**Kick-off: remote-control humanoid toy robot**

We need a humanoid robot for children from five up, driven by our infrared handset (38 kHz) and by hand gestures made in front of it. Parents want something that looks alive on the floor and survives being carried by an arm. Plan for 60,000 a year.

**What it does**
- It travels forward at 0.15 m/s or more, turns on the spot, and appears to stride, with legs, arms and head moving in time.
- It runs on hard floors and can get onto a 2 mm play mat.
- It shows at least twenty facial expressions and plays sounds.
- The child can pose the arms and hands by hand. Each hand holds a 10 g prop in any pose.
- It must hear the handset from behind as well as from in front.

**Limits**
- Standing with its arms down, it fits a tray 310 mm high, 200 mm wide and 110 mm deep.
- It weighs no more than 500 g.
- It plays for one hour at a mean 2 W from a 3.7 V rechargeable supply. It recharges within three hours from the 5 V micro-B lead in the box, and must not move while plugged in.
- The battery is reached only with a tool, and the door's fasteners stay with the door.
- A child's short pull of 70 N down on a hand, or a twist of 0.34 N m on the head, must break nothing and loosen no small pieces.

**Who makes it**

We are a plastics moulder with a hand assembly line. Our moulds take at most two side slides. The line has screwdrivers, hand presses, soldering irons and cement, but no plastic welding.

## Design

**Making two motors look like many**

The brief asks for travel, turning, a stride, swinging arms and a moving head. The obvious layout gives each motion its own motor. Four small brushed motors of 17 g would still fit under 500 g, but each draws 0.8 A when stalled. That makes 3.2 A, and the small cell plug I want carries 2 A. Two motors stall at 1.6 A together, so I look for a way to do everything with two.

I put one motor in each boot, on wheels. Run together they drive, and run against each other they turn. Pulsed in turn, they push one boot ahead of the other, and that relative motion is free power for the rest of the body.

If thigh and boot were one rigid leg, a 12° swing would lift one wheel of a 34 mm wheelbase by 34 × sin 12° = 7 mm. So each thigh becomes a parallelogram. It is 51 mm from hip to knee, with a link 16 mm behind that keeps the boot upright. At ±12° the boots part by 2 × 51 × sin 12° = 21 mm, which reads as a stride.

**Passing the stride upward**

Each hip pivot carries a fork that works one end of a rocker, so the legs must move in opposition. The rocker sits on an upright shaft that carries the head and a crossbar, and the crossbar swings a crank on each shoulder. Head and arms move ±15°.

A child will lift an arm against this linkage, so the cranks cannot be fixed to the arms. A coil spring presses each crank on its hub with about 55 N, and the joint slips at an estimated 90 N mm. That is 5 N at the crank pin, 17.6 mm out.

A hairpin spring centres the legs when the toy is lifted. It gives 19 to 33 N mm at the rocker, or 33 × 15/12 = 41 N mm at the hips. The boots at rated torque give 2 × 1.5 N × 51 mm = 153 N mm, so the stride wins easily. The spring cannot turn the gearboxes backward on the floor. There, a sensor reads a flag on the crossbar and the controller drives the boots to the middle.

**The boot drive**

The wheels are 26 mm across. The motor gives about 0.6 mN m at 8,000 rpm. Three spur stages, 10:38, 10:38 and 10:34 through an idler, make 49:1. That gives 163 rpm, or 0.22 m/s with both boots at full speed. Pulsed strictly in turn they would average half of it, 0.11 m/s, so in a stride the slower boot must keep rolling at 2 × 0.15 − 0.22 = 0.08 m/s or more. At 70 % efficiency the torque is 0.6 × 49 × 0.7, or about 20 mN m, which gives 1.5 N at the tyres of each boot. Rolling a 4.4 N toy at a resistance of 0.15 needs only 0.33 N a boot. A worm would save gears, but at 40 % efficiency it leaves 12 mN m.

The idler turns both wheels of a boot, so all four tyres pull. Free rollers at toe and heel stand 1.0 and 0.7 mm off the floor. They let the boot pitch 2 to 3° before they touch, so the weight stays on the tyres.

**Shells that close round their bearings**

At 60,000 a year the shells are injection moulded. ABS suits them: it is tough, takes colour and holds thread-forming screws. Walls are 1.8 mm in head and trunk, 1.5 mm in the limbs and 1.2 mm in the gearboxes.

I split the trunk front and back. A left and right split would put a seam down the face of the chest and make each shoulder bearing a closed ring, so that its clutch would have to be built inside the trunk. With a front and back split, the shoulder hubs and the neck lie in half bearings, and five screws close them. The main slots where the two mould halves meet lean 3° so that the steel does not scrape.

The hip frame and leg links are glass-filled nylon, because they hold steel pins at fixed distances. The frame grips a 5 mm axle and a 4 mm link rod. Gears, wheels, cranks, rocker and hip pivots are acetal, which runs on steel and on ABS with little wear. The hip pivots are drilled after moulding, since a moulded bore would taper and a long sleeve needs an even 0.1 mm of play. Only the hip frame, palms and fingers need side slides, two each.

**Face, ears and power**

The face is 26 LEDs, each switched on its own, behind a black mask and a smoked polycarbonate window. In the chest, two infrared emitters flank a receiver. Each looks through its own opaque tube, or the receiver would see the emitters inside the body. A second receiver looks out through the back of the head.

The cell is a 600 mAh lithium-polymer pouch: 0.6 × 3.7 / 2 = 1.1 h. A 0.3 A charger needs two hours plus the taper. While USB is present, a transistor cuts off everything except the charger. The back cover's screws have a waisted shank, and the 1.75 mm holes in the cover's ears hold back their 2.2 mm thread.

Two leads run from each motor through the knee, up the thigh and through a window behind the hip pivot that their plug can pass. Ribbons with slack loops serve the chest and the neck. The arms carry no wires.

**Building and opening it**

Gearboxes, legs, arms and head are built on their own. The trunk back then lies open on the bench. Speaker, main board and hip frame with legs go in, the arms are laid in their half bearings, and the head is lowered so that its forks and rocker engage. The leads are plugged in, the dressed front is screwed on, and the cell goes in last. With the back cover off, five screws reopen the trunk. The thigh pads are cemented over the hip pivots' screws, so a leg does not come apart cleanly.

**The child's pull and twist**

A 70 N pull on the hand, taken at the middle of the grip, acts 24 mm outside the arm's spread axis. The closed arm therefore leans on a ledge of the shoulder hub with 70 × 24 / 10.5 = 160 N. The two trunnions take about 75 N each. Their weak section is the 4 mm floor of the friction ring's groove: 75 × 2.6 / 6.3 = 31 MPa if the outer land carries everything. ABS yields near 40 MPa. With the pull at the knuckles, 31 mm out, the same sum gives 40 MPa, so the trunnions have no reserve there. Before release the shoulder joint must therefore be moulded in the hip frame's glass-filled nylon, which bears about 100 MPa even when moist; its glass may wear the ABS seats, and the grip of the shoulder's rings has to be measured with it. The model still has this joint in ABS.

For the head, a lug on the neck meets ribs in the trunk at 17°, just past the working 15°. The 4 mm shaft below winds up over those 2°, and the lug takes the rest of the twist. The force is at most 340 / 9.5 = 36 N, and the bending stress at the lug's root is 36 × 5 / 6.8 = 26 MPa in acetal.

**Check against the brief**

- Tray: met, at 275 high, about 174 wide and 96 mm deep with the arms down, against 310, 200 and 110 mm.
- Mass: 390 to 450 g by estimate, to be weighed.
- Speed: 0.22 m/s by calculation when both boots run at full speed, to be tested on the floor. While striding, 0.15 m/s hangs on the slower boot's pace, still to be programmed and tested.
- Turning and striding: provided for, to be tested on the floor, as a turn on the spot drags the tyres sideways. Moves are timed without wheel encoders, so headings will drift.
- Mat: to be tested. The sole stands 2.3 mm up, but the toe roller meets the edge first and must climb it.
- Expressions: provided for by the 26 LEDs; the faces are still to be programmed.
- Sound: provided for by the speaker and its driver, to be tested.
- Handset and gestures: receivers face both ways; range to be tested.
- Posing and props: provided for by friction in every joint from shoulder to thumb, to be tested. A spread arm with its prop needs about 23 N mm, and I expect 30 to 60 from the shoulder's rings.
- Play time: 1.1 h by calculation, a thin margin as the cell ages; to be tested. The hour takes 2 / 3.7 = 0.54 Ah, so a cell below 90 % of its capacity misses it. A larger cell and bay must be worked out before release.
- Charging: about 2.5 h by estimate, to be tested. The lock-out while charging is met by the circuit.
- Battery door: met, by two screws that need a screwdriver and stay in the cover's ears.
- Pull and twist: not yet met, as a pull at the knuckles brings the ABS trunnions to yield. With the stronger joint, to be tested over the whole load path, shoulder trunnions first.
- Carrying by an arm: to be tested. The toy's 4.4 N is a sixteenth of the 70 N pull, but it comes again and again.
- Tooling: met, as no mould has more than the two side slides allowed.
- Assembly: not yet met. Drilling 120,000 hip pivots a year needs a drill and jig, which the line doesn't have. The moulder must be asked to add them, or to have the pivots bought in drilled.

One weakness remains by choice. Play in hip, knee and link lets the trunk nod by an estimated ±0.7°. Tighter fits would risk binding a stride that has to run freely.

design.py (build123d, millimetres) builds the pieces and their assembly, and ends with product, the parts list, where each made piece names the folder of its shop programs. Its other words: bodies: what moves as one, the first standing still; joins: how the copies of a body hold; joints: a tree, each at 0 in the pose drawn; holds_by: the pair that keeps a setting, or hand, or load; stops: copies that meet at the end of a range; loops: pins that close a linkage; couples: gears, screws, belts and cables; followers: pushed along until they touch; rolls: how it runs on the floor; springs: their two ends; cables: drawn only; order: each copy with the way it comes from, and how far; show: about six seconds of the product at work; along: threaded on before the wire is fixed; window: a spring in windows of both bodies; yearly: how many are made in a year; spec: the ratings, loads, sizes and flows of such a product; drives: what moves each axis; tools: tool points with their payload. Part 1 of 4:

FILE: design.py
"""Scoot, a remote-control humanoid toy: a motor in each boot, and a rocker that passes the stride on to arms and head."""

import math
from functools import cache
from typing import NamedTuple

from build123d import *


ADD, CUT, KEEP = Mode.ADD, Mode.SUBTRACT, Mode.INTERSECT

# ---- Mouldings ----
# The main inside corners of trunk, legs, gearboxes and covers are rounded; the others are drawn sharp, where a toolmaker would round them by 0.4
WALL = 1.8
THIN = 1.5  # armour and limbs
CORNER = 0.6  # radius of an inside corner where half the wall has no room
DRAFT = 1
PIN_DRAFT = 0.6
SHUT_OFF = 3  # at openings where the core shuts on the cavity
PLAY = 0.2  # between moulded pieces that move
SADDLE_PLAY = 0.3  # in bearings that two shells close
CLOSE = 0.08  # on steel pins and in the hips' forks, where all play lets the trunk nod or the head lag
EASY = 0.15  # in the greased, moulded bearings of knee and rocker
SNUG = 0.05  # between pieces that only locate each other
TIGHT, LEVER_TIGHT = 0.06, 0.08  # press fits in acetal: on steel, and on a moulded shaft
FIRM = 0.03  # press fits in ABS and filled nylon
LEAD_IN = 0.4
FAR = 60  # reaches past any wall

# ---- Axes ----
LEG_X = 29
KNEE_Z, HIP_Z = 91, 142
STRIDE, SWING = 12, 15  # degrees each way: hips; neck and shoulders
RAISE, SPREAD, ELBOW_FLEX, WRIST_TURN, FINGERS_OPEN, THUMB_OPEN = 138, 55, 90, 90, 60, 30  # set by hand
SHOULDER_X, SHOULDER_Z, SHOULDER_TILT = 33, 209.3, 20
ARM_X = 11  # in the arm's frame, x runs outward along the shoulder's axis and z up the arm
SPREAD_AT = (13.3, -2.5)
ELBOW_Z, WRIST_Z, KNUCKLE_Z = -37.7, -75.2, -100

# ---- Skins ----
# A row is (height, how far it stands out from the seam, one edge, the other edge, corner off the depth, corner off the edge).
# Rows in one bracket flow into each other
HEAD_BOTTOM = 220
HEAD_FRONT = ([(HEAD_BOTTOM, 13, -17, 17, 4, 3.5), (223.5, 19.2, -20.8, 20.8, 5.5, 4)], [(235.2, 23, -21.9, 21.9, 6, 4.2)],
              [(263.5, 23, -22.9, 22.9, 6, 4.2)], [(269.5, 19.6, -22.6, 22.6, 5.5, 4.2)], [(275.3, 14, -17.8, 17.8, 4, 3.2)])
HEAD_BACK = ([(HEAD_BOTTOM, 11.5, -17, 17, 4, 3.5), (223.5, 16.5, -20.8, 20.8, 5.5, 5)], [(235.2, 21.5, -21.9, 21.9, 7, 6)],
             [(263.5, 21.5, -22.9, 22.9, 7, 6)], [(269.5, 18, -22.6, 22.6, 6, 5.5)], [(275.3, 12, -17.8, 17.8, 4, 3.5)])
EAR_Z = 251
CHIN = [(3.2, 220.9), (4.6, 222.9)]
EAR, EAR_FACE = ((16, 18.7), (24.4, 18.4), (30.4, 12.6)), 29.7  # (x, radius)
# The chest: (height, half width, depth of the flank, foot of the bevel, edge of the breastplate, depth in the middle).
CHEST = ([(147, 27.9, 8, (16, 18.6), (9, 19.2), 19.4), (163.7, 26.7, 7.5, (15.5, 18.6), (9, 19.4), 19.7)],
         [(168.5, 30.1, 8, (15.5, 20.5), (9.3, 21.8), 22.3), (174, 32.9, 8.5, (16, 21.8), (10, 23.2), 23.8)],
         [(178, 34.2, 9, (21.5, 20.5), (13, 26.8), 28.2)],
         [(184.5, 36, 9.5, (28.5, 18), (22.3, 24.2), 29.3), (195.5, 37.9, 10.8, (31.7, 17.8), (28.2, 22), 29.2)],
         [(207, 33.7, 12, (28.5, 17.8), (24.8, 21), 26.2), (215, 30.8, 10.5, (26.3, 15.3), (22.6, 17.7), 21.2), (220.2, 28.9, 6.5, (25, 10.3), (21, 12), 14)])
ARMOUR = 1.7  # the chest plate stands so far off the trunk
TRUNK_TOP, WAIST_Z = 218.5, 156.5
BACK = ([(WAIST_Z, 17.6, -25.5, 25.5, 9, 9), (163.7, 17.8, -25, 25, 9, 9)], [(169, 20.6, -30.3, 30.3, 10, 9)], [(178, 21, -34.2, 34.2, 9, 7)],
        [(195.5, 21, -37.9, 37.9, 9, 6)], [(212, 20.8, -31.9, 31.9, 8, 6)], [(TRUNK_TOP, 13, -29.5, 29.5, 5, 5)])
BACK_Y, PANEL_Y = 20, -20.5  # flats under the back cover and the chest plate
PANEL_TOP = 203.3
PELVIS_X = 19
PELVIS = ([(126.7, 5, -13.5, 13.5, 2, 4), (130, 10.6, -17, 17, 3.5, 4.5)], [(135.5, 15, -PELVIS_X, PELVIS_X, 4, 4.5)],
          [(HIP_Z, 17, -PELVIS_X, PELVIS_X, 4, 4.5)], [(161.5, 16.2, -PELVIS_X, PELVIS_X, 4, 4.5)])
SEAT = ([(126.7, 5, -13.5, 13.5, 2, 4), (130, 12, -17, 17, 3.5, 4.5)], [(135.5, 20.5, -PELVIS_X, PELVIS_X, 5, 5)],
        [(HIP_Z, 22.6, -PELVIS_X, PELVIS_X, 3, 3.5)], [(148, 22.6, -PELVIS_X, PELVIS_X, 3, 3.5)], [(161.5, 16.2, -PELVIS_X, PELVIS_X, 4, 4.5)])
THIGH_SEAM, THIGH_LEAN = -0.6, 3.2  # the seam at the knee, and how it leans inward
THIGH_BACK = 21.6
THIGH_OUTER = ([(92.6, 14.4, -15, 19.5, 2.6, 2.6), (95, 15.7, -17.5, THIGH_BACK, 2.8, 3)], [(119, 14.6, -17.2, THIGH_BACK, 2.8, 3), (141, 11.8, -15, THIGH_BACK, 2.8, 3)],
               [(148, 10.6, -12.8, 20.2, 2.8, 3), (152.6, 9.6, -9.2, 15, 2.8, 3)], [(155.6, 6, -3.8, 6, 2.2, 1.8)])
THIGH_INNER = ([(92.6, 15.6, -15, 19.5, 2.6, 2.6), (95, 17, -17.5, THIGH_BACK, 2.8, 3)], [(114.3, 15.9, -17.4, THIGH_BACK, 2.8, 3)], [(118, 13.7, -17.25, THIGH_BACK, 2.8, 3)],
               [(141, 12.4, -15, THIGH_BACK, 2.8, 3)], [(148, 11, -12.8, 20.2, 2.8, 3), (152.6, 10, -9.2, 15, 2.8, 3)], [(155.6, 8.5, -3.8, 6, 2.2, 1.8)])
HIP_FACE = PELVIS_X + 2 * PLAY - LEG_X
HIP_HOLLOW = (17.5, 24)  # radius and taper of the thigh's recess for the pelvis
HIP_STEP = [(HIP_FACE, 135.4), (-11.6, 129.7), (-19, 122.8), (-19, 165), (HIP_FACE, 165)]  # and its outline from the front
KNEE_R, LUG_OUTER, LUG_INNER, TONGUE = 9.5, 18.4, 19.6, 10
PAD = ([(103.3, 14.5, -7, 7, 2, 2), (106, 19, -10.5, 10.5, 3, 3)], [(128, 15.3, -11, 11, 3, 3), (149.3, 10.3, -8, 8, 3, 3)], [(151.3, 6.5, -5.5, 5.5, 2, 2)])
PAD_GROOVES = (125, 134)
SHIN = ([(30, 20.2, -15.5, 25, 7, 6), (42, 20.6, -17.8, 25.5, 7.5, 6), (53, 20.5, -19.8, 25, 7.5, 6.5), (63, 19.2, -20.2, 24.8, 6.5, 6.5), (71, 17.7, -21.4, 24.4, 5, 6), (77.3, 17, -23.5, 24.1, 4, 5)],
        [(81.3, 16.9, -15.8, 23.3, 3.5, 4)], [(84, 14.3, -10.3, THIGH_BACK + 0.4, 2.6, 3)])
SHIN_SWELL = 0.05  # the inner half is so much wider
SOLE_Z = 2.3  # it passes over the edge of a 2 mm mat
FOOT = ([(SOLE_Z, 18.6, -48, 37.5, 10, 15), (10.2, 23.6, -54.5, 40, 9.5, 16)], [(20.2, 23.1, -52.6, 39, 9.5, 16)],
        [(29, 21.6, -43.5, 35.5, 8.5, 15), (35, 18.8, -33, 31, 7, 12), (39.3, 13.5, -20, 23, 5, 8)])
FOOT_FLARE, FOOT_TAPER = 0.09, 0.12  # the outer half is so much wider, the heel so much narrower
INSTEP = ([(29, 12, -39, -8, 2.6, 3), (35.6, 10.2, -35.8, -8, 2.6, 3)], [(43.4, 8.8, -20.8, -8, 2.6, 3)])
TOE_CAP = ((-60, 42), (-31, 18), (-27, 21.6), (45, 21.6), (45, 11.6), (-60, 11.6))  # raised toe cap and welt, from the side
TOE_CAP_RISE = 0.6
ANKLE_AT, ANKLE_R, ANKLE_OUT = (2, 40), 12.3, 24.3
UPPER_ARM_TOP = -19.5
UPPER_ARM = ([(-32, 11, -5.7, 5.7, 2.3, 2), (-26, 11.5, -11.7, 11.7, 2.6, 2.6)], [(-22, 11.2, -10.8, 10.8, 2.6, 2.6)], [(UPPER_ARM_TOP, 9.6, -8.6, 8.6, 2, 2)])
FOREARM_OUTER = ([(WRIST_Z, 7.4, -6.8, 6.8, 2.2, 2.2), (-72.3, 9.4, -9, 9, 2.8, 3)], [(-65, 11.6, -11, 11, 3.4, 3.6), (-58, 12.7, -12, 12, 3.6, 4), (-49, 13, -11.3, 11.3, 3.6, 4)],
                 [(-43.4, 11, -5.7, 5.7, 2.4, 2)])
FOREARM_INNER = ([(WRIST_Z, 6.6, -6.8, 6.8, 2.2, 2.2), (-72.3, 8.1, -9, 9, 2.8, 3)], [(-65, 8.4, -11, 11, 3, 3.6)], [(-58, 11.2, -12, 12, 3.6, 4)],
                 [(-49, 12, -11.3, 11.3, 3.6, 4)], [(-43.4, 10.5, -5.7, 5.7, 2.4, 2)])
ELBOW_R, ELBOW_TONGUE, ELBOW_OUT = 8, 5.2, 11.9
LUG_GROOVE, TONGUE_GROOVE = 20, -10  # degrees above the elbow's axis
CAP_Z = -0.6  # the shoulder cap's middle lies under the axis
CAP = ((2.1, 16.5), (10.8, 16.1), (19.3, 14.6), (25.9, 10.2), (28.7, 0))  # (x, radius)
CAP_EDGE = ((3.6, -19), (8.2, -13.3, 20), (16, -8, 30), (30, -3.4))  # its lower edge, from the front
GUARD = ([(-98.2, 21.2, -8.6, 8.6, 3.5, 3.5), (-91, 23.5, -10.9, 10.9, 4.5, 4.5), (-84.6, 22.6, -11.3, 11.3, 5, 4.5), (-79, 20.8, -10.6, 10.6, 5, 4.2)],
         [(WRIST_Z - PLAY, 19, -8.2, 8.2, 4, 3)])
GUARD_EDGE = ((8.6, -100), (9.8, -90), (-2.4, -89.5), (-4.8, -86.5), (-9.2, -83.9), (-9.9, -79.4), (-6.2, -74.5))  # from the front, x off the arm's middle


# ---- Thread-forming screws and their bosses ----
class Screw(NamedTuple):
    d: float
    length: float
    head: float
    height: float
    pilot: float
    post: float
    well: float
    boss: float
    seat: float


BIG = Screw(2.6, 8, 4.9, 2.16, 2.05, 5.2, 5.4, 7.8, 1.6)
SMALL = Screw(2.2, 6.5, 4.2, 1.83, 1.75, 4.4, 4.6, 6.8, 1.2)
LONG, CAPTIVE = SMALL._replace(length=8), SMALL._replace(length=10.5)
SPIGOT = 0.8  # a post's tip enters the other half's boss so far
PILOT_DEPTH = 7  # a core pin is so many diameters long at most
DOWEL = 2.4  # moulded locating pegs

# ---- Head: places are (x, z) ----
WINDOW, WINDOW_TOP, WINDOW_BOTTOM, WINDOW_R = 15.5, 269.2, 224.2, 5.5
WINDOW_TAB = (17.4, 238, 253)  # reach, bottom, top
EYE_X, EYE_Z, EYE_PITCH, MOUTH_Z, MOUTH_PITCH = 8.6, 250.8, (4.35, 2.75), 230.7, (4.4, 2.1)
DOTS = [(side * EYE_X + i * EYE_PITCH[0], EYE_Z + j * EYE_PITCH[1]) for side in (-1, 1) for i in (-1, 0, 1) for j in (-1, 0, 1)]
DOTS += [(i * MOUTH_PITCH[0], MOUTH_Z + row * MOUTH_PITCH[1]) for row, count in enumerate((3, 2, 3)) for i in (k - (count - 1) / 2 for k in range(count))]
DOT_D, PIPE_D = 1.8, 1.5  # the light pipes stand free in the mask's holes
MASK_Y, MASK_WALL, MASK_X, FACE_BOARD_Y = -19, 1.2, 15.3, -12
FACE_SCREW, EAR_SCREW = (18.6, 258.5), (22.4, EAR_Z)
FACE_BOARD = [(0, 226.5), (15, 226.5, 2), (15, 255, 1), (21.6, 255, 1), (21.6, 262, 1), (15, 262, 1), (15, 267.5, 2), (0, 267.5)]
FACE_PROPS, GUIDE_FEET = [(13.2, 232), (13.2, 250)], [(0, 238), (2.2, 257.3), (-2.2, 257.3)]
REAR_EYE, REAR_PANEL, REAR_TIP, RECEIVER_HIGH = (0, 256.5), 22.5, 23.4, 4  # the second receiver for the handset
NECK_D, NECK_FLANGE, NECK_WAY, WAY_FLOOR, RIBBON = 11, 15.5, 5.4, -2.6, 0.8
NECK_LUG, NECK_LUG_Z, NECK_STOP = (2, -10.5), 213.6, SWING + 2  # half width and reach; its stop takes a twist off the linkage
PINCH = 0.15  # a cable clamp is so much narrower than its leads

# ---- Trunk: places are (x, z) ----
NECKLINE = [(0, 204.6), (3.7, 204.6), (5.4, 211), (10.5, 212), (16, 215), (20.6, 219.6), (21, 230), (0, 230)]
HEM = [(4.9, 163.2), (8.7, 167.6), (8.7, 170.3), (13.8, 170.3), (16.8, 168.2), (40, 180.6)]
BREASTBONE = [(0, 178.6), (4.4, 178.6), (4.8, 181.8), (7.4, 184.6), (5.6, 186.4), (5.6, 190.6), (7.4, 192.4), (6.2, 194.4), (8.8, 213), (0, 213)]
LENS_STUDS = [[(2.5, 182.7), (1.6, 184.1)], [(1.7, 192.9), (2.6, 194.3)]]
MIDRIFF = [(0, 170.6), (13.4, 170.6), (8.8, 177.4), (0, 177.4)]
MIDRIFF_Y = -22.7
WING = [(22.6, 217.6), (23.6, 225.2), (25, 225.2), (28.1, 221.5), (28.3, 217.6)]
COLLAR_TAB, TAB_PEGS = [(0, 195.8), (3.5, 195.8, 0.5), (4.2, 202.7, 0.5), (0, 202.7)], [(0, 197.6), (0, 200.9)]
SENSOR_Z, SENSOR_PITCH, PORT_D, PORT_BAR, PORT_FACES = 188.5, 10.7, 6.8, 1.8, (-28.7, -29.8, -28.7)
LENS_D, LENS_COLLAR, LENS_NOSE, LENS_LENGTH, COLLAR_LENGTH = 4.2, 5.4, 6.4, 12, 2
BUTTON_Z, BUTTON_R, BUTTON_FACE, BUTTON_STOP, BUTTON_TRAVEL = 170.3, 4.6, -25.8, -20.4, 1.3
SWITCH, PLUNGER_TOP = (5.8, 5.8, 4.6), 6.8  # the button holds the 7 mm switch 0.2 into its travel of 1.5
RIB_TRIM = [(40, 180.4), (16.8, 168), (13.8, 170.1), (8.9, 170.1), (8.9, 167.5), (7, 165.3), (14, 165.3), (17, 163.9), (40, 163.9)]
RIB_FACET = [(40, 180), (17, 167.7), (14.6, 165.5), (17.2, 164.3), (40, 164.3)]
RIB_PEGS = [(12.5, 167.6), (25, 169.8)]
BELT_SIDE = [(1, 156.9), (-6, 156.4), (-11, 153.8), (-24, 151.4), (-24, 158.4), (-8, 158.7), (-4.5, 162.6), (1, 162.8)]  # (y, z)
BELT_SHIELD = [(0, 144.2), (8.6, 144.2), (12, 148.6), (18, 148.8), (18, 152), (15.4, 158.6), (12.2, 162.2), (0, 162.9)]
BELT_NOTCH = [(0, 153.9), (3.1, 153.9), (6.9, 165), (0, 165)]
BUCKLE = [(0, 144.4), (8.4, 144.4), (11.6, 148.3), (8.2, 152.2), (5, 152.2), (3.4, 150.6), (0, 150.6)]
APRON = [(0, 135.2), (3.7, 135.2), (7, 138), (7, 146), (0, 146)]
BELT_PEG = (8.5, 148.6)
GROIN_PANEL, GROIN_Y = [(0, 135), (7, 135), (12.8, 139), (12.8, 158), (0, 158)], -17.9
GROIN_STRIPS = [(7, 0.7, 128.2), (3.4, 1.1, 127.6)]  # half width, rise, lower end
TRUNK_SCREWS = [(13, 211.4), (-13, 211.4), (20.5, 169), (-20.5, 169), (0, 133.6)]
PLATE_SCREW, SENSOR_SCREW, MAIN_SCREWS, COVER_SCREW = (13, 198), (11.5, 178), [(14, 203), (11, 171.6)], (29, 194)
COVER_WAIST, COVER_POST = (1.5, 5.7), 9.2  # diameter and length of the waist that keeps a cover screw in its ear; the end of its post
BOARD = 1.2
SENSOR_BOARD, SENSOR_BOARD_Y = (15, 165.5, 193), -13  # half width, bottom, top; its face
MAIN_BOARD = [(14.4, 165.6, 2), (14.4, 174, 1), (25, 174, 2), (25, 195.5, 1), (19, 197.5, 1), (19, 206.4, 2)]
MAIN_Z, MAIN_BOARD_Y, MAIN_THICK = 186, 13.6, 1.6  # its middle, back and thickness
USB_Z, CELL_PLUG, CHARGE_LIGHT = 176.4, (21.3, 189), (7.6, 177.4)  # on its back
MOTOR_PLUG, SPEAKER_PLUG, SENSOR_PLUG, FACE_PLUG = (21, 177.6), (0, 168.3), (-10.9, 177.6), (11.5, 190.6)  # on its face
SOCKET_HIGH, PLUG_PITCH, PAD_PITCH, SENSOR_PADS, FACE_PADS = 4.7, 1.25, 1.8, (-9.1, 171.5), (0, 241.5)
MOTOR_WAYS, SPEAKER_WAYS, FACE_WAYS, SENSOR_WAYS = 2, 3, 6, 7  # speaker and sensor plug have an empty way, so that no plug fits another kind's header
CELL_SOCKET, CELL_PITCH = (5.9, 4.5, 8), 2  # JST PH, mated
CELL, CELL_AT = (42, 6.5, 25), (-2.4, 195.5)  # 652540 pouch, and 2 for its protection circuit
BAY, FOAM = (48, 8.5, 26), 3  # the foam is squeezed by a third
SPEAKER_D, SPEAKER_Z, SPEAKER_Y, SPEAKER_DEEP = 28, 154.5, 22, 4.6
FLAG_R, FLAG_ANGLE = 9.5, 35  # the stride sensor's flag

# ---- Linkage ----
JOURNAL = 11  # hip pivots and shoulder hubs
SHAFT_D, CRANK_PIN = 4, 3
HIP_CRANK, SHOULDER_CRANK = 12, 17.6
CRANK_OVERHANG = 3.7  # a crank's pin reaches so far past the crossbar's jaws, and stays between them when an arm is forced
ROCKER_ARM = HIP_CRANK * math.tan(math.radians(STRIDE)) / math.sin(math.radians(SWING))
FORK, ROCKER_THICK, ROCKER_HUB, BALL_D = 3, 4, 7, 5
HIP_AXLE, AXLE_LENGTH, PIVOT_BORE = 5, 58, 5.1  # the bore is drilled, as a moulded one would taper
LINK_Y, LINK_PIN, LINK_WIDE, LINK_EYE, ROD_LENGTH, PIN_LENGTH = 16, 4, 5, 3.7, 64, 16
FRAME_HALF, FRAME_WALL, SADDLE_X = 8.6, 1.8, 14.6
NOSE = (-15.4, -11.4, 1.5)  # the hip frame's front bar: from, to, half its height
FRAME_SCREW, FRAME_Y, SOCKET_FLOOR = (8, 133.4), 8, 147  # the screw's place, and the top of its post
PIVOT_X = (15.1, 16.7, 23.6, 34.4)  # flange, journal, end of the key, end
PIVOT_BORE_X = (FRAME_HALF + PLAY / 2, AXLE_LENGTH / 2 + 0.3)
SLEEVE, PIVOT_FLAT, PIVOT_SEAT = 8.6, 4.4, 36.1
COIL_R, COIL_WIRE, COIL_PITCH, COIL_TURNS, COIL_LEG, COIL_PRELOAD = 4.2, 0.8, 0.88, 2.5, 13.5, 20  # 19 to 33 N mm on the rocker
LUG_D, LUG_Y, ABUTMENT_Y = 2.6, -7, -10.3  # the centring spring's legs lie on lugs of the rocker, and on ribs of the trunk
PUSH_WASHER = (11.5, 0.2)
HUB_R, HUB_FACE, HUB_PLATE, HUB_JOURNAL, HUB_STUB, STUB_D = 17.4, 0.3, 2.3, -12, -23, 5.6
CRANK_THICK, CRANK_R = 2, 7.5
CLUTCH_OD, CLUTCH_WIRE, CLUTCH_FREE = 9, 1.3, 12  # presses with 55 N, and slips at 90 N mm
WASHER = (3.2, 9, 0.8)  # ISO 7093 M3

# ---- Arms: places are (y, z), or (x, z) from the front ----
BALL_R, BALL_HALF, TRUNNION_D, TRUNNION_HALF = 10.8, 5.8, 6.4, 10.1
SPREAD_RING, RING_Y = (4, 1.5), 8.05  # O-ring 4 x 1.5
RING_GROOVE, SQUEEZE = 1.4, 0.2  # a groove's width and the squeeze, as parts of the cord
STEM, STEM_FOOT = (4, 19), -28.9  # the shoulder joint's stem: inner and outer x, and its end
CAP_SCREW, STEM_SCREW, FOREARM_SCREWS, GUARD_SCREW = (9.6, 4.7), (0, -25.2), [(0, -52.5), (0, -62.6)], (4.4, -90.5)
CAP_SEAM = 6.3
ELBOW_KEY, ELBOW_KEY_R, ELBOW_RING = 3.6, 6.2, (10, 1.5)  # O-ring 10 x 1.5
WRIST_D, WRIST_HEAD, WRIST_KEY, WRIST_COLLAR, WRIST_TOP = 8.6, 11, 2.4, -69.6, -66.8
WRIST_RING, RING_Z = (7, 1), WRIST_Z + THIN / 2  # O-ring 7 x 1
PALM = [(-3.3, -77.4), (3.3, -77.6), (3.3, -89.9), (9.2, -90.5), (6.2, -101.6, 4), (0, -105.4, 3), (-5.2, -101.6, 3.4), (-3.4, -96.4), (-1.2, -93.6), (-1.4, -89.2), (-3.3, -87.4)]
PALM_HALF = 8.2
FINGER, FINGER_GAP, FINGER_CURL = 3.25, 1.1, 17
THUMB_AT, THUMB_WIDE, THUMB_KNUCKLE = (-6.8, -83.6), 4.4, (-12.2, -91.2)
THUMB = [(-3.15, -85.9), (-3.15, -82.6, 3.6), (-4.8, -79.75), (-7.7, -79.2, 2), (-16.6, -87, 0.6), (-14.9, -89.4), (-14.6, -94.2, 2), (-9, -97.9, 1.4), (-6.6, -96.2, 1.1),
         (-9.6, -91.2, 2), (-6.6, -87.2)]  # the flats at its root are its stops
HAND_PIN, HAND_PIN_FREE = 2, 2.15  # ISO 8751 coiled pin: its hole, and its size before it is pressed in

# ---- Legs: places are (y, z) ----
THIGH_SCREW, THIGH_PEG, PAD_PEGS = (-3, 119), (-7.6, 134), [(0, 111), (0, 133)]
SHIN_SCREWS, GEARBOX_EARS = [(-14, 50.5), (2, 74)], [(-44, 14), (31.5, 20.5)]
TOE_SLOT = 0.25  # each way, for the shrinkage between toe and knee
KNEE_BOSS, LINK_NOTCH, LINK_GUIDE_Z = 4, LINK_WIDE / 2 + 0.4, 132
LEAD, LEAD_CLAMP = 0.9, (7.6, 81.8)  # the motor leads, and where the boot grips them
LEAD_WAY = (6.4, 11.8, 4.6)  # from, to and half the height of the hole that their plug passes
ROLLER_D, ROLLER_WIDE, ROLLER_STUB = 9, 8, 2.4
ROLLERS = [(-40.5, ROLLER_D / 2 + 1), (31.8, ROLLER_D / 2 + 0.7)]  # clear of the floor by more than the boot can pitch, so that the tyres carry the weight

# ---- Boot drive: 130 motor, 10:38, 10:38, 10:34 through an idler, 49:1; x runs off the boot's seam ----
MODULE, SHIFT, BACKLASH = 0.5, 0.3, 0.08
PINION, WHEEL, IDLER, FINAL = 10, 38, 38, 34
TYRE_D, TYRE_WIDE, RIM_D, WHEELBASE, DRIVE_Y, TRAIN_LEAN = 26, 7, 21.4, 34, -4, 16
GEAR_FACE, PINION_FACE, GEAR_HUB, AXLE = 2.5, 3.8, 3.8, 2
GEAR_BORE = AXLE + PLAY / 2
STAGE = MODULE * (PINION + WHEEL) / 2
AXLES = [(DRIVE_Y + way * WHEELBASE / 2, TYRE_D / 2) for way in (-1, 1)]
IDLER_Z = TYRE_D / 2 + math.sqrt((MODULE * (IDLER + FINAL) / 2) ** 2 - (WHEELBASE / 2) ** 2)
IDLER_AT, SECOND_AT, FIRST_AT, MOTOR_AT = [(DRIVE_Y + k * STAGE * math.sin(math.radians(TRAIN_LEAN)), IDLER_Z + k * STAGE * math.cos(math.radians(TRAIN_LEAN))) for k in range(4)]
SECOND_X, FIRST_X, MOTOR_X = 4.6, 7.9, 9.5
MOTOR, MOTOR_NOSE, MOTOR_TAIL = (20, 15, 25), 6.15, 10  # FA-130: its can, and the bosses at its ends
BOX_WALL, BOX_SEAM, BOX_FLOOR, BOX_ROOF, BOX_BOTTOM = 1.2, 1, -4.5, 14.9, 4.6
BOX_ROUND, BOX_NOTCH, MOTOR_STEP = BOX_WALL / 2, 0.8, 0.6  # radii of inside corners and between the gears' rooms; the motor's seat stands clear of them
PIN_SEAT = AXLE + EASY  # the lid only backs the pins, which the case holds
BOX_SCREWS = [(-16.2, 32), (15.2, 31.6), (19, 43)]


# ==== Tools of form ====
def tan(degrees):
    return math.tan(math.radians(degrees))


def polar(centre, radius, degrees):
    return centre[0] + radius * math.cos(math.radians(degrees)), centre[1] + radius * math.sin(math.radians(degrees))


def spot(axis, at, level):
    """The point at that level along X, Y or Z; at gives the other two coordinates."""
    return Vector(*at[:"XYZ".index(axis)], level, *at["XYZ".index(axis):])


def both(points):
    """Places on the left, and their mirror images on the right."""
    return [(side * x, z) for x, z in points for side in (1, -1)]


def spaced(count):
    """Steps of one, centred on nought."""
    return [k - (count - 1) / 2 for k in range(count)]


def whole(half):
    """A symmetric outline from its left half; a third number rounds that corner."""
    left = [p for p in half if p[0]]
    return [*left, *((-p[0], *p[1:]) for p in reversed(left))]


def oblong(x0, x1, y0, y1, radius=0):
    return [(x0, y0, radius), (x1, y0, radius), (x1, y1, radius), (x0, y1, radius)]


def outline(axis, points, level, grow=0):
    """A flat face across the axis, from its corners, grown all round."""
    turn = math.copysign(1, sum(a[0] * b[1] - a[1] * b[0] for a, b in zip(points, [*points[1:], points[0]])))
    flat, edges, ends = [Vector(*p[:2]) for p in points], [], []
    for k, p in enumerate(flat):
        a, b = (p - flat[k - 1]).normalized(), (flat[(k + 1) % len(flat)] - p).normalized()
        mitre = Vector(a.Y + b.Y, -a.X - b.X) * (turn / (1 + a.dot(b)))
        bend, corner = math.copysign(1, a.cross(b).Z * turn), p + mitre * grow
        radius = points[k][2] + bend * grow if points[k][2:] and points[k][2] else 0
        leg = radius * math.tan(math.acos(a.dot(b)) / 2)
        crown = corner - mitre * (bend * radius * (1 - 1 / mitre.length))
        ends.append([spot(axis, (q.X, q.Y), level) for q in (corner - a * leg, crown, corner + b * leg)])
    for before, (first, crown, last) in zip([ends[-1], *ends], ends):
        edges.append(Edge.make_line(before[2], first))
        if (last - first).length > 1e-6:
            edges.append(Edge.make_three_point_arc(first, crown, last))
    return Face(Wire(edges))


def prism(axis, points, root, tip, draft=DRAFT, grow=0):
    """An outline at the tip, drawn along the axis and widening toward the root."""
    top = outline(axis, points, tip, grow)
    if not draft:
        return Solid.extrude(top, spot(axis, (0, 0), root - tip))
    return Solid.make_loft([outline(axis, points, root, grow + abs(tip - root) * tan(draft)).outer_wire(), top.outer_wire()], ruled=True)


def pad(axis, points, root, tip, draft=DRAFT, grow=0):
    """An outline at the root, narrowing toward the tip."""
    return prism(axis, points, tip, root, -draft, grow)


def rib(axis, points, root, tip):
    return prism(axis, points, root, tip, PIN_DRAFT)


def peg(axis, at, d, root, tip, draft=PIN_DRAFT):
    """A round pin along the axis, d across at its tip and thicker toward its root."""
    plane, length = Plane(spot(axis, at, root), z_dir=spot(axis, (0, 0), tip - root)), abs(tip - root)
    return Solid.make_cone(d / 2 + length * tan(draft), d / 2, length, plane) if draft else Solid.make_cylinder(d / 2, length, plane)


def bore(axis, at, d, start, end):
    return peg(axis, at, d, start, end, 0)


def turned(axis, at, profile):
    """A solid of revolution from (level, radius) points, closed along the axis."""
    points = [(profile[0][0], 0)] * bool(profile[0][1]) + list(profile) + [(profile[-1][0], 0)] * bool(profile[-1][1])
    face = Face(Wire.make_polygon([spot(axis, polar(at, r, 250), level) for level, r in points]))
    return Solid.revolve(face, 360, Axis(spot(axis, at, 0), spot(axis, (0, 0), 1)))


def countersink(axis, at, d, mouth, way, size=LEAD_IN):
    """The chamfer at the mouth of a hole that runs in toward way."""
    return turned(axis, at, [(mouth - way / 2, d / 2 + size), (mouth, d / 2 + size), (mouth + way * (size + d / 4), d / 4)])


def slab(axis, start, end):
    """All that lies between two levels."""
    return prism(axis, oblong(-400, 400, -400, 400), start, end, 0)


def join(first, *others):
    return first.fuse(*others)


def creases(shape, way, least=30):
    """The edges where a shape's faces turn by more than an angle: its ridges (way 1), or its inside corners (way -1)."""
    sides, found = {}, ShapeList()
    for face in shape.faces():
        for edge in face.edges():
            sides.setdefault(edge, []).append(face)
    for edge, faces in sides.items():
        first, second = faces[0].normal_at(edge @ 0.5), faces[-1].normal_at(edge @ 0.5)
        if first.get_angle(second) > least and way * first.cross(second).dot(edge % 0.5) > 0:
            found.append(edge)
    return found


def blended(shape, radius):
    """With its inside corners rounded."""
    return shape.fillet(radius, creases(shape, -1, 10))


def capped(shape, axis, way, radius):
    """With the edges of its last face along the axis rounded."""
    return shape.fillet(radius, shape.faces().sort_by(lambda face: face.center().dot(spot(axis, (0, 0), way)))[-1].edges())


def section(z, out, lo, hi, off_out, off_edge, crown=0.06, bulge=0.5, soft=0.3, taper=0):
    """Corners and control points of a half section that stands out along X: crowned edges, bevelled or rounded corners, a bulging side."""
    reach = out - off_out + 1
    lead, corner, side, middle = Vector(reach / 2 - 1, reach / 2 * tan(2)), Vector(reach - 1, reach * crown), Vector(out - bulge, off_edge), Vector(out + bulge, (hi - lo) / 2)
    way, back = corner - lead, side - middle
    tip = corner + way * ((side - corner).cross(back).Z / way.cross(back).Z)
    half = [Vector(-1, 0), lead, corner, (corner + side) * ((1 - soft) / 2) + tip * soft, side]
    middle -= Vector(taper * (middle.X + 1) / 2, 0)
    return [Vector(p.X, lo + p.Y, z) for p in (*half, middle)] + [Vector(p.X - taper * (p.X + 1), hi - p.Y, z) for p in reversed(half)]


def chest_section(z, half, flank, foot, edge, middle):
    corners = [Vector(-1, -half, z), Vector(flank, (flank + 1) * tan(2.5) - half, z), Vector(foot[1], -foot[0], z), Vector(edge[1], -edge[0], z)]
    points = [p for a, b, swell in zip(corners, corners[1:], (0, 0.9, 0)) for p in (a, (a + b) / 2 + Vector(swell, -swell))] + [corners[-1]]
    return [*points, Vector(2 * middle - edge[1], 0, z), *(Vector(p.X, -p.Y, z) for p in reversed(points))]


def inset(rings, wall):
    """The rings moved inward by a wall's thickness, square to every facet that meets at a point."""
    last, caps = len(rings) - 1, [Vector(tan(DRAFT), 0, way).normalized() for way in (-1, 1)]
    facet = lambda i, j: (rings[i][j + 1] - rings[i + 1][j]).cross(rings[i + 1][j + 1] - rings[i][j]).normalized()
    moved = []
    for i, ring in enumerate(rings):
        moved.append([])
        for j, point in enumerate(ring):
            normals, shift = [facet(a, b) for a in (i - 1, i) for b in (j - 1, j) if 0 <= a < last and 0 <= b < len(ring) - 1], Vector()
            for _ in range(10):
                shift -= sum((n * (wall + n.dot(shift)) for n in normals), Vector()) / len(normals)
                if j in (0, len(ring) - 1):
                    shift = Vector(0, shift.Y, shift.Z)
                if i in (0, last):
                    cap = caps[i == last]
                    shift -= Vector(0, 0, (wall + cap.dot(shift)) / cap.Z)
            moved[-1].append(point + shift)
    return moved


def hull(runs, facing, wall=0, shape=section, seam=lambda z: 0, **style):
    """Half of a shell's body, lofted through its rows and reaching 1 past the seam; with a wall, the room inside it."""
    rings, way = [shape(*row, **style) for run in runs for row in run], int(facing[0] + "1")
    rings = [[p + Vector(way * seam(p.Z), 0) for p in ring] for ring in rings]
    for k, lift in ((0, tan(DRAFT)), (-1, -tan(DRAFT))):
        rings[k] = [p + Vector(0, 0, lift * (p.X - rings[k][0].X - 1)) for p in rings[k]]
    place = (lambda p: Vector(way * p.X, p.Y, p.Z)) if facing[1] == "X" else (lambda p: Vector(p.Y, way * p.X, p.Z))
    rings = [[place(p) for p in ring] for ring in (inset(rings, wall) if wall else rings)]
    wires = [Wire([*(Edge.make_bezier(*r[j:j + 3]) for j in range(0, len(r) - 1, 2)), Edge.make_line(r[-1], r[0])]) for r in rings]
    faces, start = [Face(wires[0]), Face(wires[-1])], 0
    for count in range(len(runs)):
        end = sum(map(len, runs[:count + 1])) - 1
        faces += Shell.make_loft(wires[start:end + 1]).faces()
        start = end
    return Solid(Shell(faces))


# ==== Bodies: each is a piece's outside, or with a wall the room inside it ====
@cache
def crown_body(wall=0, way=-1):
    return hull(HEAD_FRONT if way < 0 else HEAD_BACK, "-Y" if way < 0 else "+Y", wall, crown=0.045, bulge=0.7, soft=0.45)


@cache
def head_body(way, wall=0):
    (x0, r0), (x1, r1), (x2, r2) = EAR
    ear = [(x0, r0 - wall), (x1 - wall * 0.4, r1 - wall), (x2 - wall * 0.7, r2 - wall * 0.7)]
    faces = pad("Y", oblong(wall - EAR_FACE, EAR_FACE - wall, 200, 300), -way, way * 25, 1.5)
    return join(crown_body(wall, way), *(turned("X", (0, EAR_Z), [(side * x, r) for x, r in ear]) & faces for side in (1, -1)))


@cache
def chest_body(wall=0):
    return hull(CHEST, "-Y", wall, chest_section)


@cache
def pelvis_body(way, wall=0):
    return hull(PELVIS if way < 0 else SEAT, "-Y" if way < 0 else "+Y", wall, crown=0.036, bulge=0.6)


@cache
def trunk_body(way, wall=0):
    if way > 0:
        chest = hull(BACK, "+Y", wall, crown=0.04, bulge=0.3, soft=0.6) - slab("Y", BACK_Y - wall, FAR)
        boss = peg("Y", (0, SPEAKER_Z), SPEAKER_D + 2 * (WALL - wall + PLAY), 10, SPEAKER_Y + (WALL - wall) * 1.3, 2)
        return join(chest, pelvis_body(way, wall), boss)
    panel = prism("Y", oblong(-FAR, FAR, 100, PANEL_TOP + wall), -FAR, PANEL_Y + wall, 2)
    below = prism("Y", oblong(-FAR, FAR, 100, WAIST_Z + wall), -FAR, 3)
    groin = prism("Y", whole(GROIN_PANEL), -9, GROIN_Y + wall, 6, -wall)
    return join(chest_body(ARMOUR + wall) - panel - below, pelvis_body(way, wall), groin)


def thigh_seam(z):
    return THIGH_SEAM - (z - KNEE_Z) * tan(THIGH_LEAN)


@cache
def thigh_loft(way, wall=0):
    return hull(THIGH_OUTER if way > 0 else THIGH_INNER, "+X" if way > 0 else "-X", wall, seam=thigh_seam, bulge=0.3)


@cache
def thigh_body(way, wall=0):
    """way is 1 for the outer half of the left leg, -1 for the inner."""
    out, r = (LUG_OUTER if way > 0 else LUG_INNER) - wall, KNEE_R - wall
    lug = turned("X", (0, KNEE_Z), [(way * x, radius) for x, radius in ((TONGUE - 3, r + 0.2), (out - 1.6, r), (out, r - 1.6))])
    body = join(thigh_loft(way, wall), lug)
    radius, taper = HIP_HOLLOW
    return body if way > 0 else body.cut(peg("X", (0, HIP_Z), 2 * (radius + wall * 0.65), -25, HIP_FACE + wall, taper), prism("Y", HIP_STEP, -FAR, FAR, 0, wall))


@cache
def foot_loft(way, wall=0):
    rows = [[(z, out * (1 + FOOT_FLARE * (way > 0)), *rest) for z, out, *rest in run] for run in FOOT]
    return hull(rows, "+X" if way > 0 else "-X", wall, crown=0.17, bulge=0.3, soft=0.95, taper=FOOT_TAPER)


@cache
def boot_body(way, wall=0):
    facing, out, r = "+X" if way > 0 else "-X", ANKLE_OUT - wall, ANKLE_R - wall
    rows = [[(z, half * (1 + SHIN_SWELL * (way < 0)), *rest) for z, half, *rest in run] for run in SHIN]
    shin = hull(rows, facing, wall, crown=0.07, bulge=0.7, soft=0.35) - peg("X", (0, KNEE_Z), 2 * (KNEE_R + 0.5 + wall), way * 25, way * (TONGUE - 0.5 - wall), DRAFT)
    ankle = turned("X", ANKLE_AT, [(way * x, radius) for x, radius in ((14, r + 0.8), (out - 1.6, r), (out, r - 1.5))])
    tongue = prism("X", [(-KNEE_R, 78), (THIGH_BACK, 78), (THIGH_BACK, 97, 5.5), (4.5, KNEE_Z + KNEE_R, 8), (-KNEE_R, KNEE_Z + KNEE_R, KNEE_R - 0.2)], -way, way * (TONGUE - wall), grow=-wall)
    parts = [shin, hull(INSTEP, facing, wall, crown=0.05, bulge=0.1), ankle, tongue]
    if not wall:
        parts.append(foot_loft(way, -TOE_CAP_RISE) & prism("X", TOE_CAP, -2 * way, way * 30, 2))
    return join(foot_loft(way, wall), *parts)


@cache
def upper_arm_body(way, wall=0):
    out, r = ELBOW_OUT - wall, ELBOW_R - wall
    lug = turned("X", (0, ELBOW_Z), [(way * x, radius) for x, radius in ((ELBOW_TONGUE - 2, r + 0.15), (out - 1.3, r), (out, r - 1.3))])
    bridge = [prism("X", oblong(-4.3, 4.3, ELBOW_Z + 2, ELBOW_Z + 9), -way, way * (ELBOW_OUT - 1.5 - wall), grow=THIN - wall - 0.4)] * bool(wall)
    return join(hull(UPPER_ARM, "+X" if way > 0 else "-X", wall, crown=0.05, bulge=0.3), lug, *bridge)


@cache
def forearm_body(way, wall=0):
    arm = hull(FOREARM_OUTER if way > 0 else FOREARM_INNER, "+X" if way > 0 else "-X", wall, crown=0.07, bulge=0.4, soft=0.4)
    seat = peg("X", (0, ELBOW_Z), 2 * (ELBOW_R + 0.4 + wall), way * 15, way * (ELBOW_TONGUE - 0.4 - wall), DRAFT)
    bridge = [prism("X", oblong(-4.3, 4.3, ELBOW_Z - 9, ELBOW_Z - 2), -way, way * (ELBOW_TONGUE - 0.6 - wall), grow=THIN - wall - 0.4)] * bool(wall)
    return join(arm - seat, peg("X", (0, ELBOW_Z), 2 * (ELBOW_R - 0.1 - wall), -way, way * (ELBOW_TONGUE - wall), DRAFT), *bridge)


@cache
def cap_body(wall=0):
    points = [Vector(x - wall * lean, 0, CAP_Z + r - wall * math.sqrt(1 - lean**2)) for (x, r), lean in zip(CAP, (0, 0.1, 0.35, 0.75, 1))]
    points[0] -= Vector(1, 0, -0.03)
    dome, foot = Edge.make_spline(points, [Vector(1, 0, -0.035), Vector(0, 0, -1)]), Vector(points[0].X, 0, CAP_Z)
    profile = Face(Wire([dome, Edge.make_line(points[-1], foot), Edge.make_line(foot, points[0])]))
    return Solid.revolve(profile, 360, Axis((0, 0, CAP_Z), (1, 0, 0)))


@cache
def guard_body(wall=0):
    return hull(GUARD, "+X", wall, seam=lambda z: -ARM_X, crown=0.05, bulge=0.8, soft=0.85)


# ==== Features that the shells share ====
def hollow(room, *standing):
    """Hollows the piece that is being built; bosses and ribs stay standing in the room."""
    add(room.cut(*standing) if standing else room, mode=CUT)


def eased(room, radius, **spans):
    """A shell's room with its corners rounded, between two levels along each of the axes named."""
    corners = creases(room, 1, 55)
    for axis, levels in spans.items():
        corners = corners.filter_by_position(getattr(Axis, axis), *sorted(levels))
    return room.fillet(radius, corners)


def rooted(room, radius, *standing):
    """The room that bosses and ribs leave, with the corners at their roots rounded."""
    left = room.cut(*standing)
    return left.fillet(radius, [edge for edge in creases(left, 1, 25) if any(part.distance_to(edge @ 0.5) < 0.001 for part in standing)])


def depth(body, axis, at, way):
    """The level at which a line along the axis leaves the body."""
    line, k = Axis(spot(axis, at, 0), spot(axis, (0, 0), 1)), "XYZ".index(axis)
    return way * max(way * tuple(p)[k] for p, _ in body.find_intersection_points(line))


def post(axis, at, screw, seam, way, d=None):
    """The boss that a screw bites in, standing on the wall toward way."""
    return peg(axis, at, d or screw.post, seam + way * FAR / 2, seam)


def well_boss(axis, at, screw, seam, way):
    return post(axis, at, screw, seam, way, screw.boss)


def pilot(axis, at, screw, mouth, floor):
    way, deep = math.copysign(1, floor - mouth), min(abs(floor - mouth), PILOT_DEPTH * screw.pilot)
    add(turned(axis, at, [(mouth - way, screw.d / 2), (mouth, screw.d / 2), (mouth + way * 0.4, screw.pilot / 2), (mouth + way * deep, screw.pilot / 2 - deep * tan(PIN_DRAFT))]), mode=CUT)


def spigot(axis, at, screw, seam, way, room, length=SPIGOT):
    """A post's tip, which pilots in the other half, and its hole, cored down to the wall."""
    add(turned(axis, at, [(seam, screw.post / 2), (seam - way * (length - 0.25), screw.post / 2 - 0.02), (seam - way * length, screw.post / 2 - 0.27)]))
    pilot(axis, at, screw, seam - way * length, depth(room, axis, at, way))


def seat_level(screw, seam, way):
    return seam + way * (SPIGOT + screw.seat)


def well(axis, at, screw, seam, way, room=SNUG):
    """The well for a screw's head, open toward way, with the socket for the other half's post."""
    r, hole, seat = screw.post / 2 + room, screw.d / 2 + 0.15, seat_level(screw, seam, way)
    add(turned(axis, at, [(seam - way, r + 0.03), (seam + way * SPIGOT, r), (seam + way * SPIGOT, hole), (seat, hole), (seat, screw.well / 2),
                          (seat + way * FAR / 2, screw.well / 2 + FAR / 2 * tan(PIN_DRAFT))]), mode=CUT)


def dowel(axis, at, root, tip, d=DOWEL):
    way = math.copysign(0.3, tip - root)
    return turned(axis, at, [(root, d / 2), (tip - way, d / 2), (tip, d / 2 - 0.3)])


def layer(body, outer, inner, trim):
    """The part of a body's skin between two depths that lies within a trim."""
    return (body(outer) & trim) - body(inner)


def hexagon(centre, radius):
    return [polar(centre, radius, 60 * k) for k in range(6)]


def mirrored(piece, plane=Plane.YZ):
    with BuildPart() as twin:
        add(piece)
        mirror(about=plane, mode=Mode.REPLACE)
    return twin.part


SHOULDER = Pos(SHOULDER_X, 0, SHOULDER_Z) * Rot(0, -SHOULDER_TILT, 0)
SIDES = (Rot(0, 0, 0), Rot(0, 0, 180))  # left, right


# ==== Head ====
def window_outline():
    return oblong(-WINDOW, WINDOW, WINDOW_BOTTOM, WINDOW_TOP, WINDOW_R)


def window_opening():
    return prism("Y", window_outline(), -30, -12, 0.5)


def neck_socket():
    return prism("Z", hexagon((0, 0), NECK_D / 2 + 1), HEAD_BOTTOM - 1, HEAD_BOTTOM + 3, 0)


def make_head_front():
    """Face frame, chin and the front of both ears."""
    room, (reach, low, high) = head_body(-1, WALL), WINDOW_TAB
    with BuildPart() as head:
        add(head_body(-1) & slab("Y", -FAR, 0))
        add(crown_body(-0.6) & prism("Y", whole(CHIN), -12, -22, 3))
        hollow(room, *(post("Y", at, BIG, 0, -1) for at in both([EAR_SCREW])),
               *(post("Y", at, SMALL, FACE_BOARD_Y - MASK_WALL, -1) for at in both([FACE_SCREW])),
               *(rib("Y", oblong(side * 14, side * (reach + 0.2), low, high), -30, MASK_Y - MASK_WALL) for side in (1, -1)))
        add([window_opening(), neck_socket()], mode=CUT)
        for at in both([EAR_SCREW]):
            spigot("Y", at, BIG, 0, -1, room)
        for at in both([FACE_SCREW]):
            pilot("Y", at, SMALL, FACE_BOARD_Y - MASK_WALL, FACE_BOARD_Y + BOARD - LONG.length - 0.7)
    return head.part


def make_head_back():
    """Closes the head round the rocker shaft, with two screws through the ears; four props take a push on the face."""
    with BuildPart() as head:
        add(head_body(1) & slab("Y", 0, FAR))
        add(prism("Y", whole([(9, 238, 1.5), (12, 242, 1.5), (12, 261, 2)]), 20, REAR_PANEL, 25))  # raised panel
        hollow(head_body(1, WALL), *(well_boss("Y", at, BIG, 0, 1) for at in both([EAR_SCREW])), peg("Y", REAR_EYE, LENS_COLLAR + 2.8, 25, REAR_TIP - LENS_NOSE - COLLAR_LENGTH - 1))
        add([peg("Y", at, 3, depth(head_body(1, WALL), "Y", at, 1) + 0.7, FACE_BOARD_Y + BOARD) for at in both(FACE_PROPS)])
        add([neck_socket(), lens_seat(REAR_EYE, REAR_TIP, 1)], mode=CUT)
        clamp = rib("Y", oblong(0.5 - NECK_WAY / 2, NECK_WAY / 2 - 0.5, HEAD_BOTTOM + WALL - 0.4, HEAD_BOTTOM + WALL + 1.2), 16, WAY_FLOOR + RIBBON - PINCH)
        add(clamp & head_body(1, WALL / 2))  # grips the ribbon in the shaft
        for at in both([EAR_SCREW]):
            well("Y", at, BIG, 0, 1)
        add([prism("Y", oblong(-8, 8, z - 0.8, z + 0.8, 0.7), 24, 21.7, 5) for z in (243, 247, 251)], mode=CUT)  # mock vents
    return head.part


def make_face_window():
    """The smoked pane; the mask traps its tabs."""
    reach, low, high = WINDOW_TAB
    pane = prism("Y", window_outline(), -12, -30, 0.5, -0.25)
    with BuildPart() as window:
        add(layer(crown_body, -0.2, 1.3, pane))
        for side in (1, -1):  # tabs behind the frame
            add(prism("Y", oblong(side * (WINDOW - 1.6), side * reach, low, high), -22, MASK_Y - 0.5, 0) & pane)
            add(prism("Y", oblong(side * (WINDOW - 1.6), side * reach, low, high), MASK_Y - MASK_WALL, MASK_Y, 0))
    return window.part


def mask_body(wall=0):
    side = [(FACE_BOARD_Y + 3, 223.6), (-14.6, 223.8), (MASK_Y, 228.2), (MASK_Y, 266), (-14.6, 269.6), (FACE_BOARD_Y + 3, 269.8)]
    return prism("X", side, -20, 20, 0, -wall) & prism("Y", oblong(-MASK_X, MASK_X, 200, 300), FACE_BOARD_Y + 2, MASK_Y - 1, grow=-wall)


def make_face_mask():
    """A black tray with a hole for each dot of the face."""
    x, z = FACE_SCREW
    with BuildPart() as mask:
        add(mask_body() & slab("Y", -FAR, FACE_BOARD_Y))
        add(prism("Y", oblong(-x - 2.8, x + 2.8, z - 3, z + 3, 2), FACE_BOARD_Y, FACE_BOARD_Y - MASK_WALL, 0))
        hollow(mask_body(MASK_WALL))
        fillet(creases(mask.part, -1), MASK_WALL / 2)
        add([bore("Y", at, DOT_D + 2 * SNUG, MASK_Y - 1, MASK_Y + 2) for at in DOTS], mode=CUT)
        add([bore("Y", at, SMALL.d + 0.3, MASK_Y, 0) for at in both([FACE_SCREW])], mode=CUT)
    return mask.part


def make_light_guide():
    """A light pipe from each LED to its dot, all on one web."""
    web, eyes = MASK_Y + MASK_WALL, EYE_X + EYE_PITCH[0] + PIPE_D / 3
    with BuildPart() as guide:
        add(prism("Y", whole([(7, 229.4), (7, 245), (eyes, 246), (eyes, 259)]), web, web + 1.1, 0))
        add([peg("Y", at, PIPE_D, web, MASK_Y) for at in DOTS])
        add([peg("Y", at, PIPE_D, web, FACE_BOARD_Y - 1.1) for at in DOTS])
        add([peg("Y", at, DOWEL, web, FACE_BOARD_Y) for at in GUIDE_FEET])  # feet on the board
    return guide.part


def board(points, holes, thick=BOARD):
    with BuildPart() as laminate:
        with BuildSketch():
            add(outline("Z", points, 0))
            with Locations(*holes):
                Circle((SMALL.d + 0.2) / 2, mode=CUT)
        extrude(amount=thick, dir=(0, 0, 1))
    return laminate.part


def lowered(points, z):
    return [(p[0], p[1] - z, *p[2:]) for p in points]


def make_face_board():
    return board(lowered(whole(FACE_BOARD), EYE_Z), lowered(both([FACE_SCREW]), EYE_Z))


def make_sensor_board():
    half, low, high = SENSOR_BOARD
    return board(lowered(oblong(-half, half, low, high, 2), SENSOR_Z), lowered(both([SENSOR_SCREW]), SENSOR_Z))

def make_main_board():
    return board(lowered(whole(MAIN_BOARD), MAIN_Z), lowered(both(MAIN_SCREWS), MAIN_Z), MAIN_THICK)


# ==== Trunk ====
def shoulder_seats():
    return [side * SHOULDER * bore("X", (0, 0), JOURNAL + SADDLE_PLAY, HUB_JOURNAL - 1, 3) for side in SIDES]


def trunk_seats():
    hips = [bore("X", (0, HIP_Z), JOURNAL + 2 * SADDLE_PLAY, side * (PELVIS_X - 3), side * (PELVIS_X + 1)) for side in (1, -1)]
    return [*shoulder_seats(), *hips, bore("Z", (0, 0), NECK_D + SADDLE_PLAY, TRUNK_TOP - 4, TRUNK_TOP + 1)]


def shoulder_ribs(way):
    """The inner bearing of each shoulder hub, tied to the trunk's top and side; the crank runs behind it."""
    back, face, low = HUB_JOURNAL + 0.3, HUB_JOURNAL + 1.6, -7.5
    angle = [(back, 14), (back, low), (4, low), (4, low + 1.3), (face, low + 1.3, 1.5), (face, 14)]
    return [turn * SHOULDER * rib("Y", angle, way * flip * 26, 0) for turn, flip in zip(SIDES, (1, -1))]


def neck_stops():
    """The two ribs that the lug on the neck's flange meets."""
    half, reach = NECK_LUG
    x = half * math.cos(math.radians(NECK_STOP)) - reach * math.sin(math.radians(NECK_STOP))
    return [rib("Y", oblong(side * x, side * (x + WALL), NECK_LUG_Z, TRUNK_TOP - 0.5), -22, -7) for side in (1, -1)]


def nose_outline():
    """The hip frame's front bar as (y, z), with its lead-in."""
    front, back, half = NOSE
    side = [(front, half - 0.6), (front + 1, half - 0.04), (back, half)]
    return [(y, HIP_Z + up) for y, up in side] + [(y, HIP_Z - up) for y, up in reversed(side)]


def front_ribs():
    """Two ribs, each with a notch for the hip frame's nose and a lead-in for a leg of the centring spring, and one between them that keeps its coils down."""
    x, y, top, (front, back, half) = COIL_R + COIL_WIRE / 2 + SNUG, ABUTMENT_Y, WAIST_Z + 7, NOSE
    lead_in = lambda side: prism("Z", [(side * (x - 0.2), y - 1.4), (side * (x + 0.7), y + 0.2), (side * (x - 0.2), y + 0.2)], ROCKER_FOOT, top + 1, 0)
    jaw = [(front - PLAY, half - 0.02), (back, half + 0.03), (y + 0.2, half + 0.9)]
    notch = prism("X", [(a, HIP_Z + up) for a, up in jaw] + [(a, HIP_Z - up) for a, up in reversed(jaw)], -FAR, FAR, 0)
    ribs = [rib("Y", oblong(side * x, side * (x + THIN), 120, top), -22, y).cut(lead_in(side), notch) for side in (1, -1)]
    return [*ribs, rib("Y", oblong(-0.7, 0.7, COIL_Z + COIL_TURNS * COIL_PITCH + 0.9, top), -22, 0.3 - COIL_R)]


def wings(way):
    return [pad("Y", [(side * x, z) for x, z in WING], 0, way * 4.2, 6) for side in (1, -1)]


def sensor_places():
    return [(k * SENSOR_PITCH, SENSOR_Z) for k in (-1, 0, 1)]


def sensor_plate():
    return oblong(-SENSOR_PITCH - 5.2, SENSOR_PITCH + 5.2, SENSOR_Z - 5.6, SENSOR_Z + 5.6, 4)


def make_trunk_front():
    """Chest and pelvis in one, with the front half of the bearings of neck and shoulders."""
    room = trunk_body(-1, WALL)
    with BuildPart() as trunk:
        add(trunk_body(-1) & slab("Y", -FAR, 0))
        fillet(creases(trunk.part, -1).filter_by_position(Axis.Z, PANEL_TOP - SNUG, PANEL_TOP + SNUG), WALL / 2)
        add([pelvis_body(-1, -rise) & prism("Y", oblong(-half, half, low, 136), -4, -20) for half, rise, low in GROIN_STRIPS])
        posts = [post("Y", at, SMALL, SENSOR_BOARD_Y, -1) for at in both([SENSOR_SCREW])] + [post("Y", at, BIG, 0, -1) for at in TRUNK_SCREWS]
        hollow(rooted(eased(room, WALL / 2, Y=(-FAR, 0)), WALL / 2, *posts[:-1], *neck_stops()), posts[-1], *shoulder_ribs(-1), *front_ribs())
        fillet([edge for edge in creases(trunk.part, -1, 55) if edge.center().Z > PLATE_SCREW[1] and abs((edge % 0.5).Y) > 0.95], CORNER)  # the shoulder ribs' ends
        fillet(creases(trunk.part, -1, 42).filter_by_position(Axis.Y, PANEL_Y + WALL - SNUG, PANEL_Y + WALL + SNUG).filter_by_position(Axis.Z, SENSOR_SCREW[1], PLATE_SCREW[1]), WALL / 2)
        add(trunk_seats(), mode=CUT)
        for at in TRUNK_SCREWS:
            spigot("Y", at, BIG, 0, -1, room)
        for at in both([SENSOR_SCREW]):
            pilot("Y", at, SMALL, SENSOR_BOARD_Y, PANEL_Y + 1)
        add(prism("Y", sensor_plate(), -22, -16, 0, PLAY - 1.2), mode=CUT)
        add([bore("Y", at, SMALL.d + 0.3, -22, -16) for at in both([PLATE_SCREW])], mode=CUT)
        add([bore("Y", at, DOWEL + 2 * SNUG, -25, depth(room, "Y", at, -1) + 1.3) for at in both([*RIB_PEGS, BELT_PEG])], mode=CUT)
        add(prism("Y", oblong(-BUTTON_R - 2, BUTTON_R + 2, BUTTON_Z - 4.4, BUTTON_Z + 4.4, 1), -22, -14, 0), mode=CUT)
    return trunk.part


def rod_slot():
    """Open to the seam: the motor leads are laid in it, in front of the link rod."""
    r = LINK_PIN / 2 + SNUG
    end, mouth = r - r * tan(SHUT_OFF), r + (LINK_Y + 1) * tan(SHUT_OFF)
    return prism("X", [(-1, HIP_Z - mouth), (LINK_Y + r + SNUG, HIP_Z - end, end - 0.1), (LINK_Y + r + SNUG, HIP_Z + end, end - 0.1), (-1, HIP_Z + mouth)], -PELVIS_X - 1, PELVIS_X + 1, 0)


def make_trunk_back():
    """Carries hip frame, main board, speaker and cell, and the back half of the bearings of neck and shoulders."""
    room, (x, z) = trunk_body(1, WALL), CELL_PLUG
    with BuildPart() as trunk:
        add(trunk_body(1) & slab("Y", 0, FAR))
        add(wings(1))
        posts = [post("Y", at, SMALL, MAIN_BOARD_Y, 1) for at in both(MAIN_SCREWS)] + [post("Y", at, SMALL, COVER_POST, 1, SMALL.post + 0.4) for at in both([COVER_SCREW])]
        hollow(rooted(eased(room, WALL / 2, Y=(0, BACK_Y)), WALL / 2, *shoulder_ribs(1), *posts), *(well_boss("Y", at, BIG, 0, 1) for at in TRUNK_SCREWS),
               *(post("Y", at, SMALL, FRAME_Y, 1) for at in both([FRAME_SCREW])),
               *(rib("Y", oblong(side * (SADDLE_X + 0.15), side * (PELVIS_X + 1), HIP_Z - 5, HIP_Z + 5), 25, LINK_Y - 2) for side in (1, -1)))  # saddles for the link rod
        add([*trunk_seats(), rod_slot()], mode=CUT)
        for at in TRUNK_SCREWS:
            well("Y", at, BIG, 0, 1)
        for at in both(MAIN_SCREWS):
            pilot("Y", at, SMALL, MAIN_BOARD_Y, BACK_Y - 0.9)
        for at in both([FRAME_SCREW]):
            pilot("Y", at, SMALL, FRAME_Y, FRAME_Y + SMALL.length - 1)
        for at in both([COVER_SCREW]):
            thread = BACK_Y + THIN - COVER_WAIST[1]
            add(peg("Y", at, SMALL.d + 0.3, BACK_Y + 1, thread), mode=CUT)  # the thread runs free here when the screw is undone
            pilot("Y", at, SMALL, thread, COVER_POST + 1.1)
        add(peg("Y", (0, SPEAKER_Z), SPEAKER_D - 3.5, SPEAKER_Y - 1, SPEAKER_Y + 0.6, 5), mode=CUT)  # room for the cone
        add([bore("Y", polar((0, SPEAKER_Z), 4.4 * ring, 60 / ring * k), 2, SPEAKER_Y, SPEAKER_Y + 5) for ring in (1, 2) for k in range(6 * ring)], mode=CUT)
        add(prism("Y", oblong(-4.6, 4.6, USB_Z - 2.2, USB_Z + 2.2, 1), 16, 22, 0), mode=CUT)  # USB micro-B socket
        add(prism("Y", oblong(x - 2.6, x + 2.6, z - 3.4, z + 3.4, 0.5), 16, 22, 0), mode=CUT)  # for the cell's plug
        add(bore("Y", CHARGE_LIGHT, 2, 16, 22), mode=CUT)
    return trunk.part


def plate_body(wall=0):
    return chest_body(wall) - prism("Y", whole(MIDRIFF), -35, MIDRIFF_Y + wall, 3, wall)


def button_outline():
    return hexagon((0, BUTTON_Z), BUTTON_R)
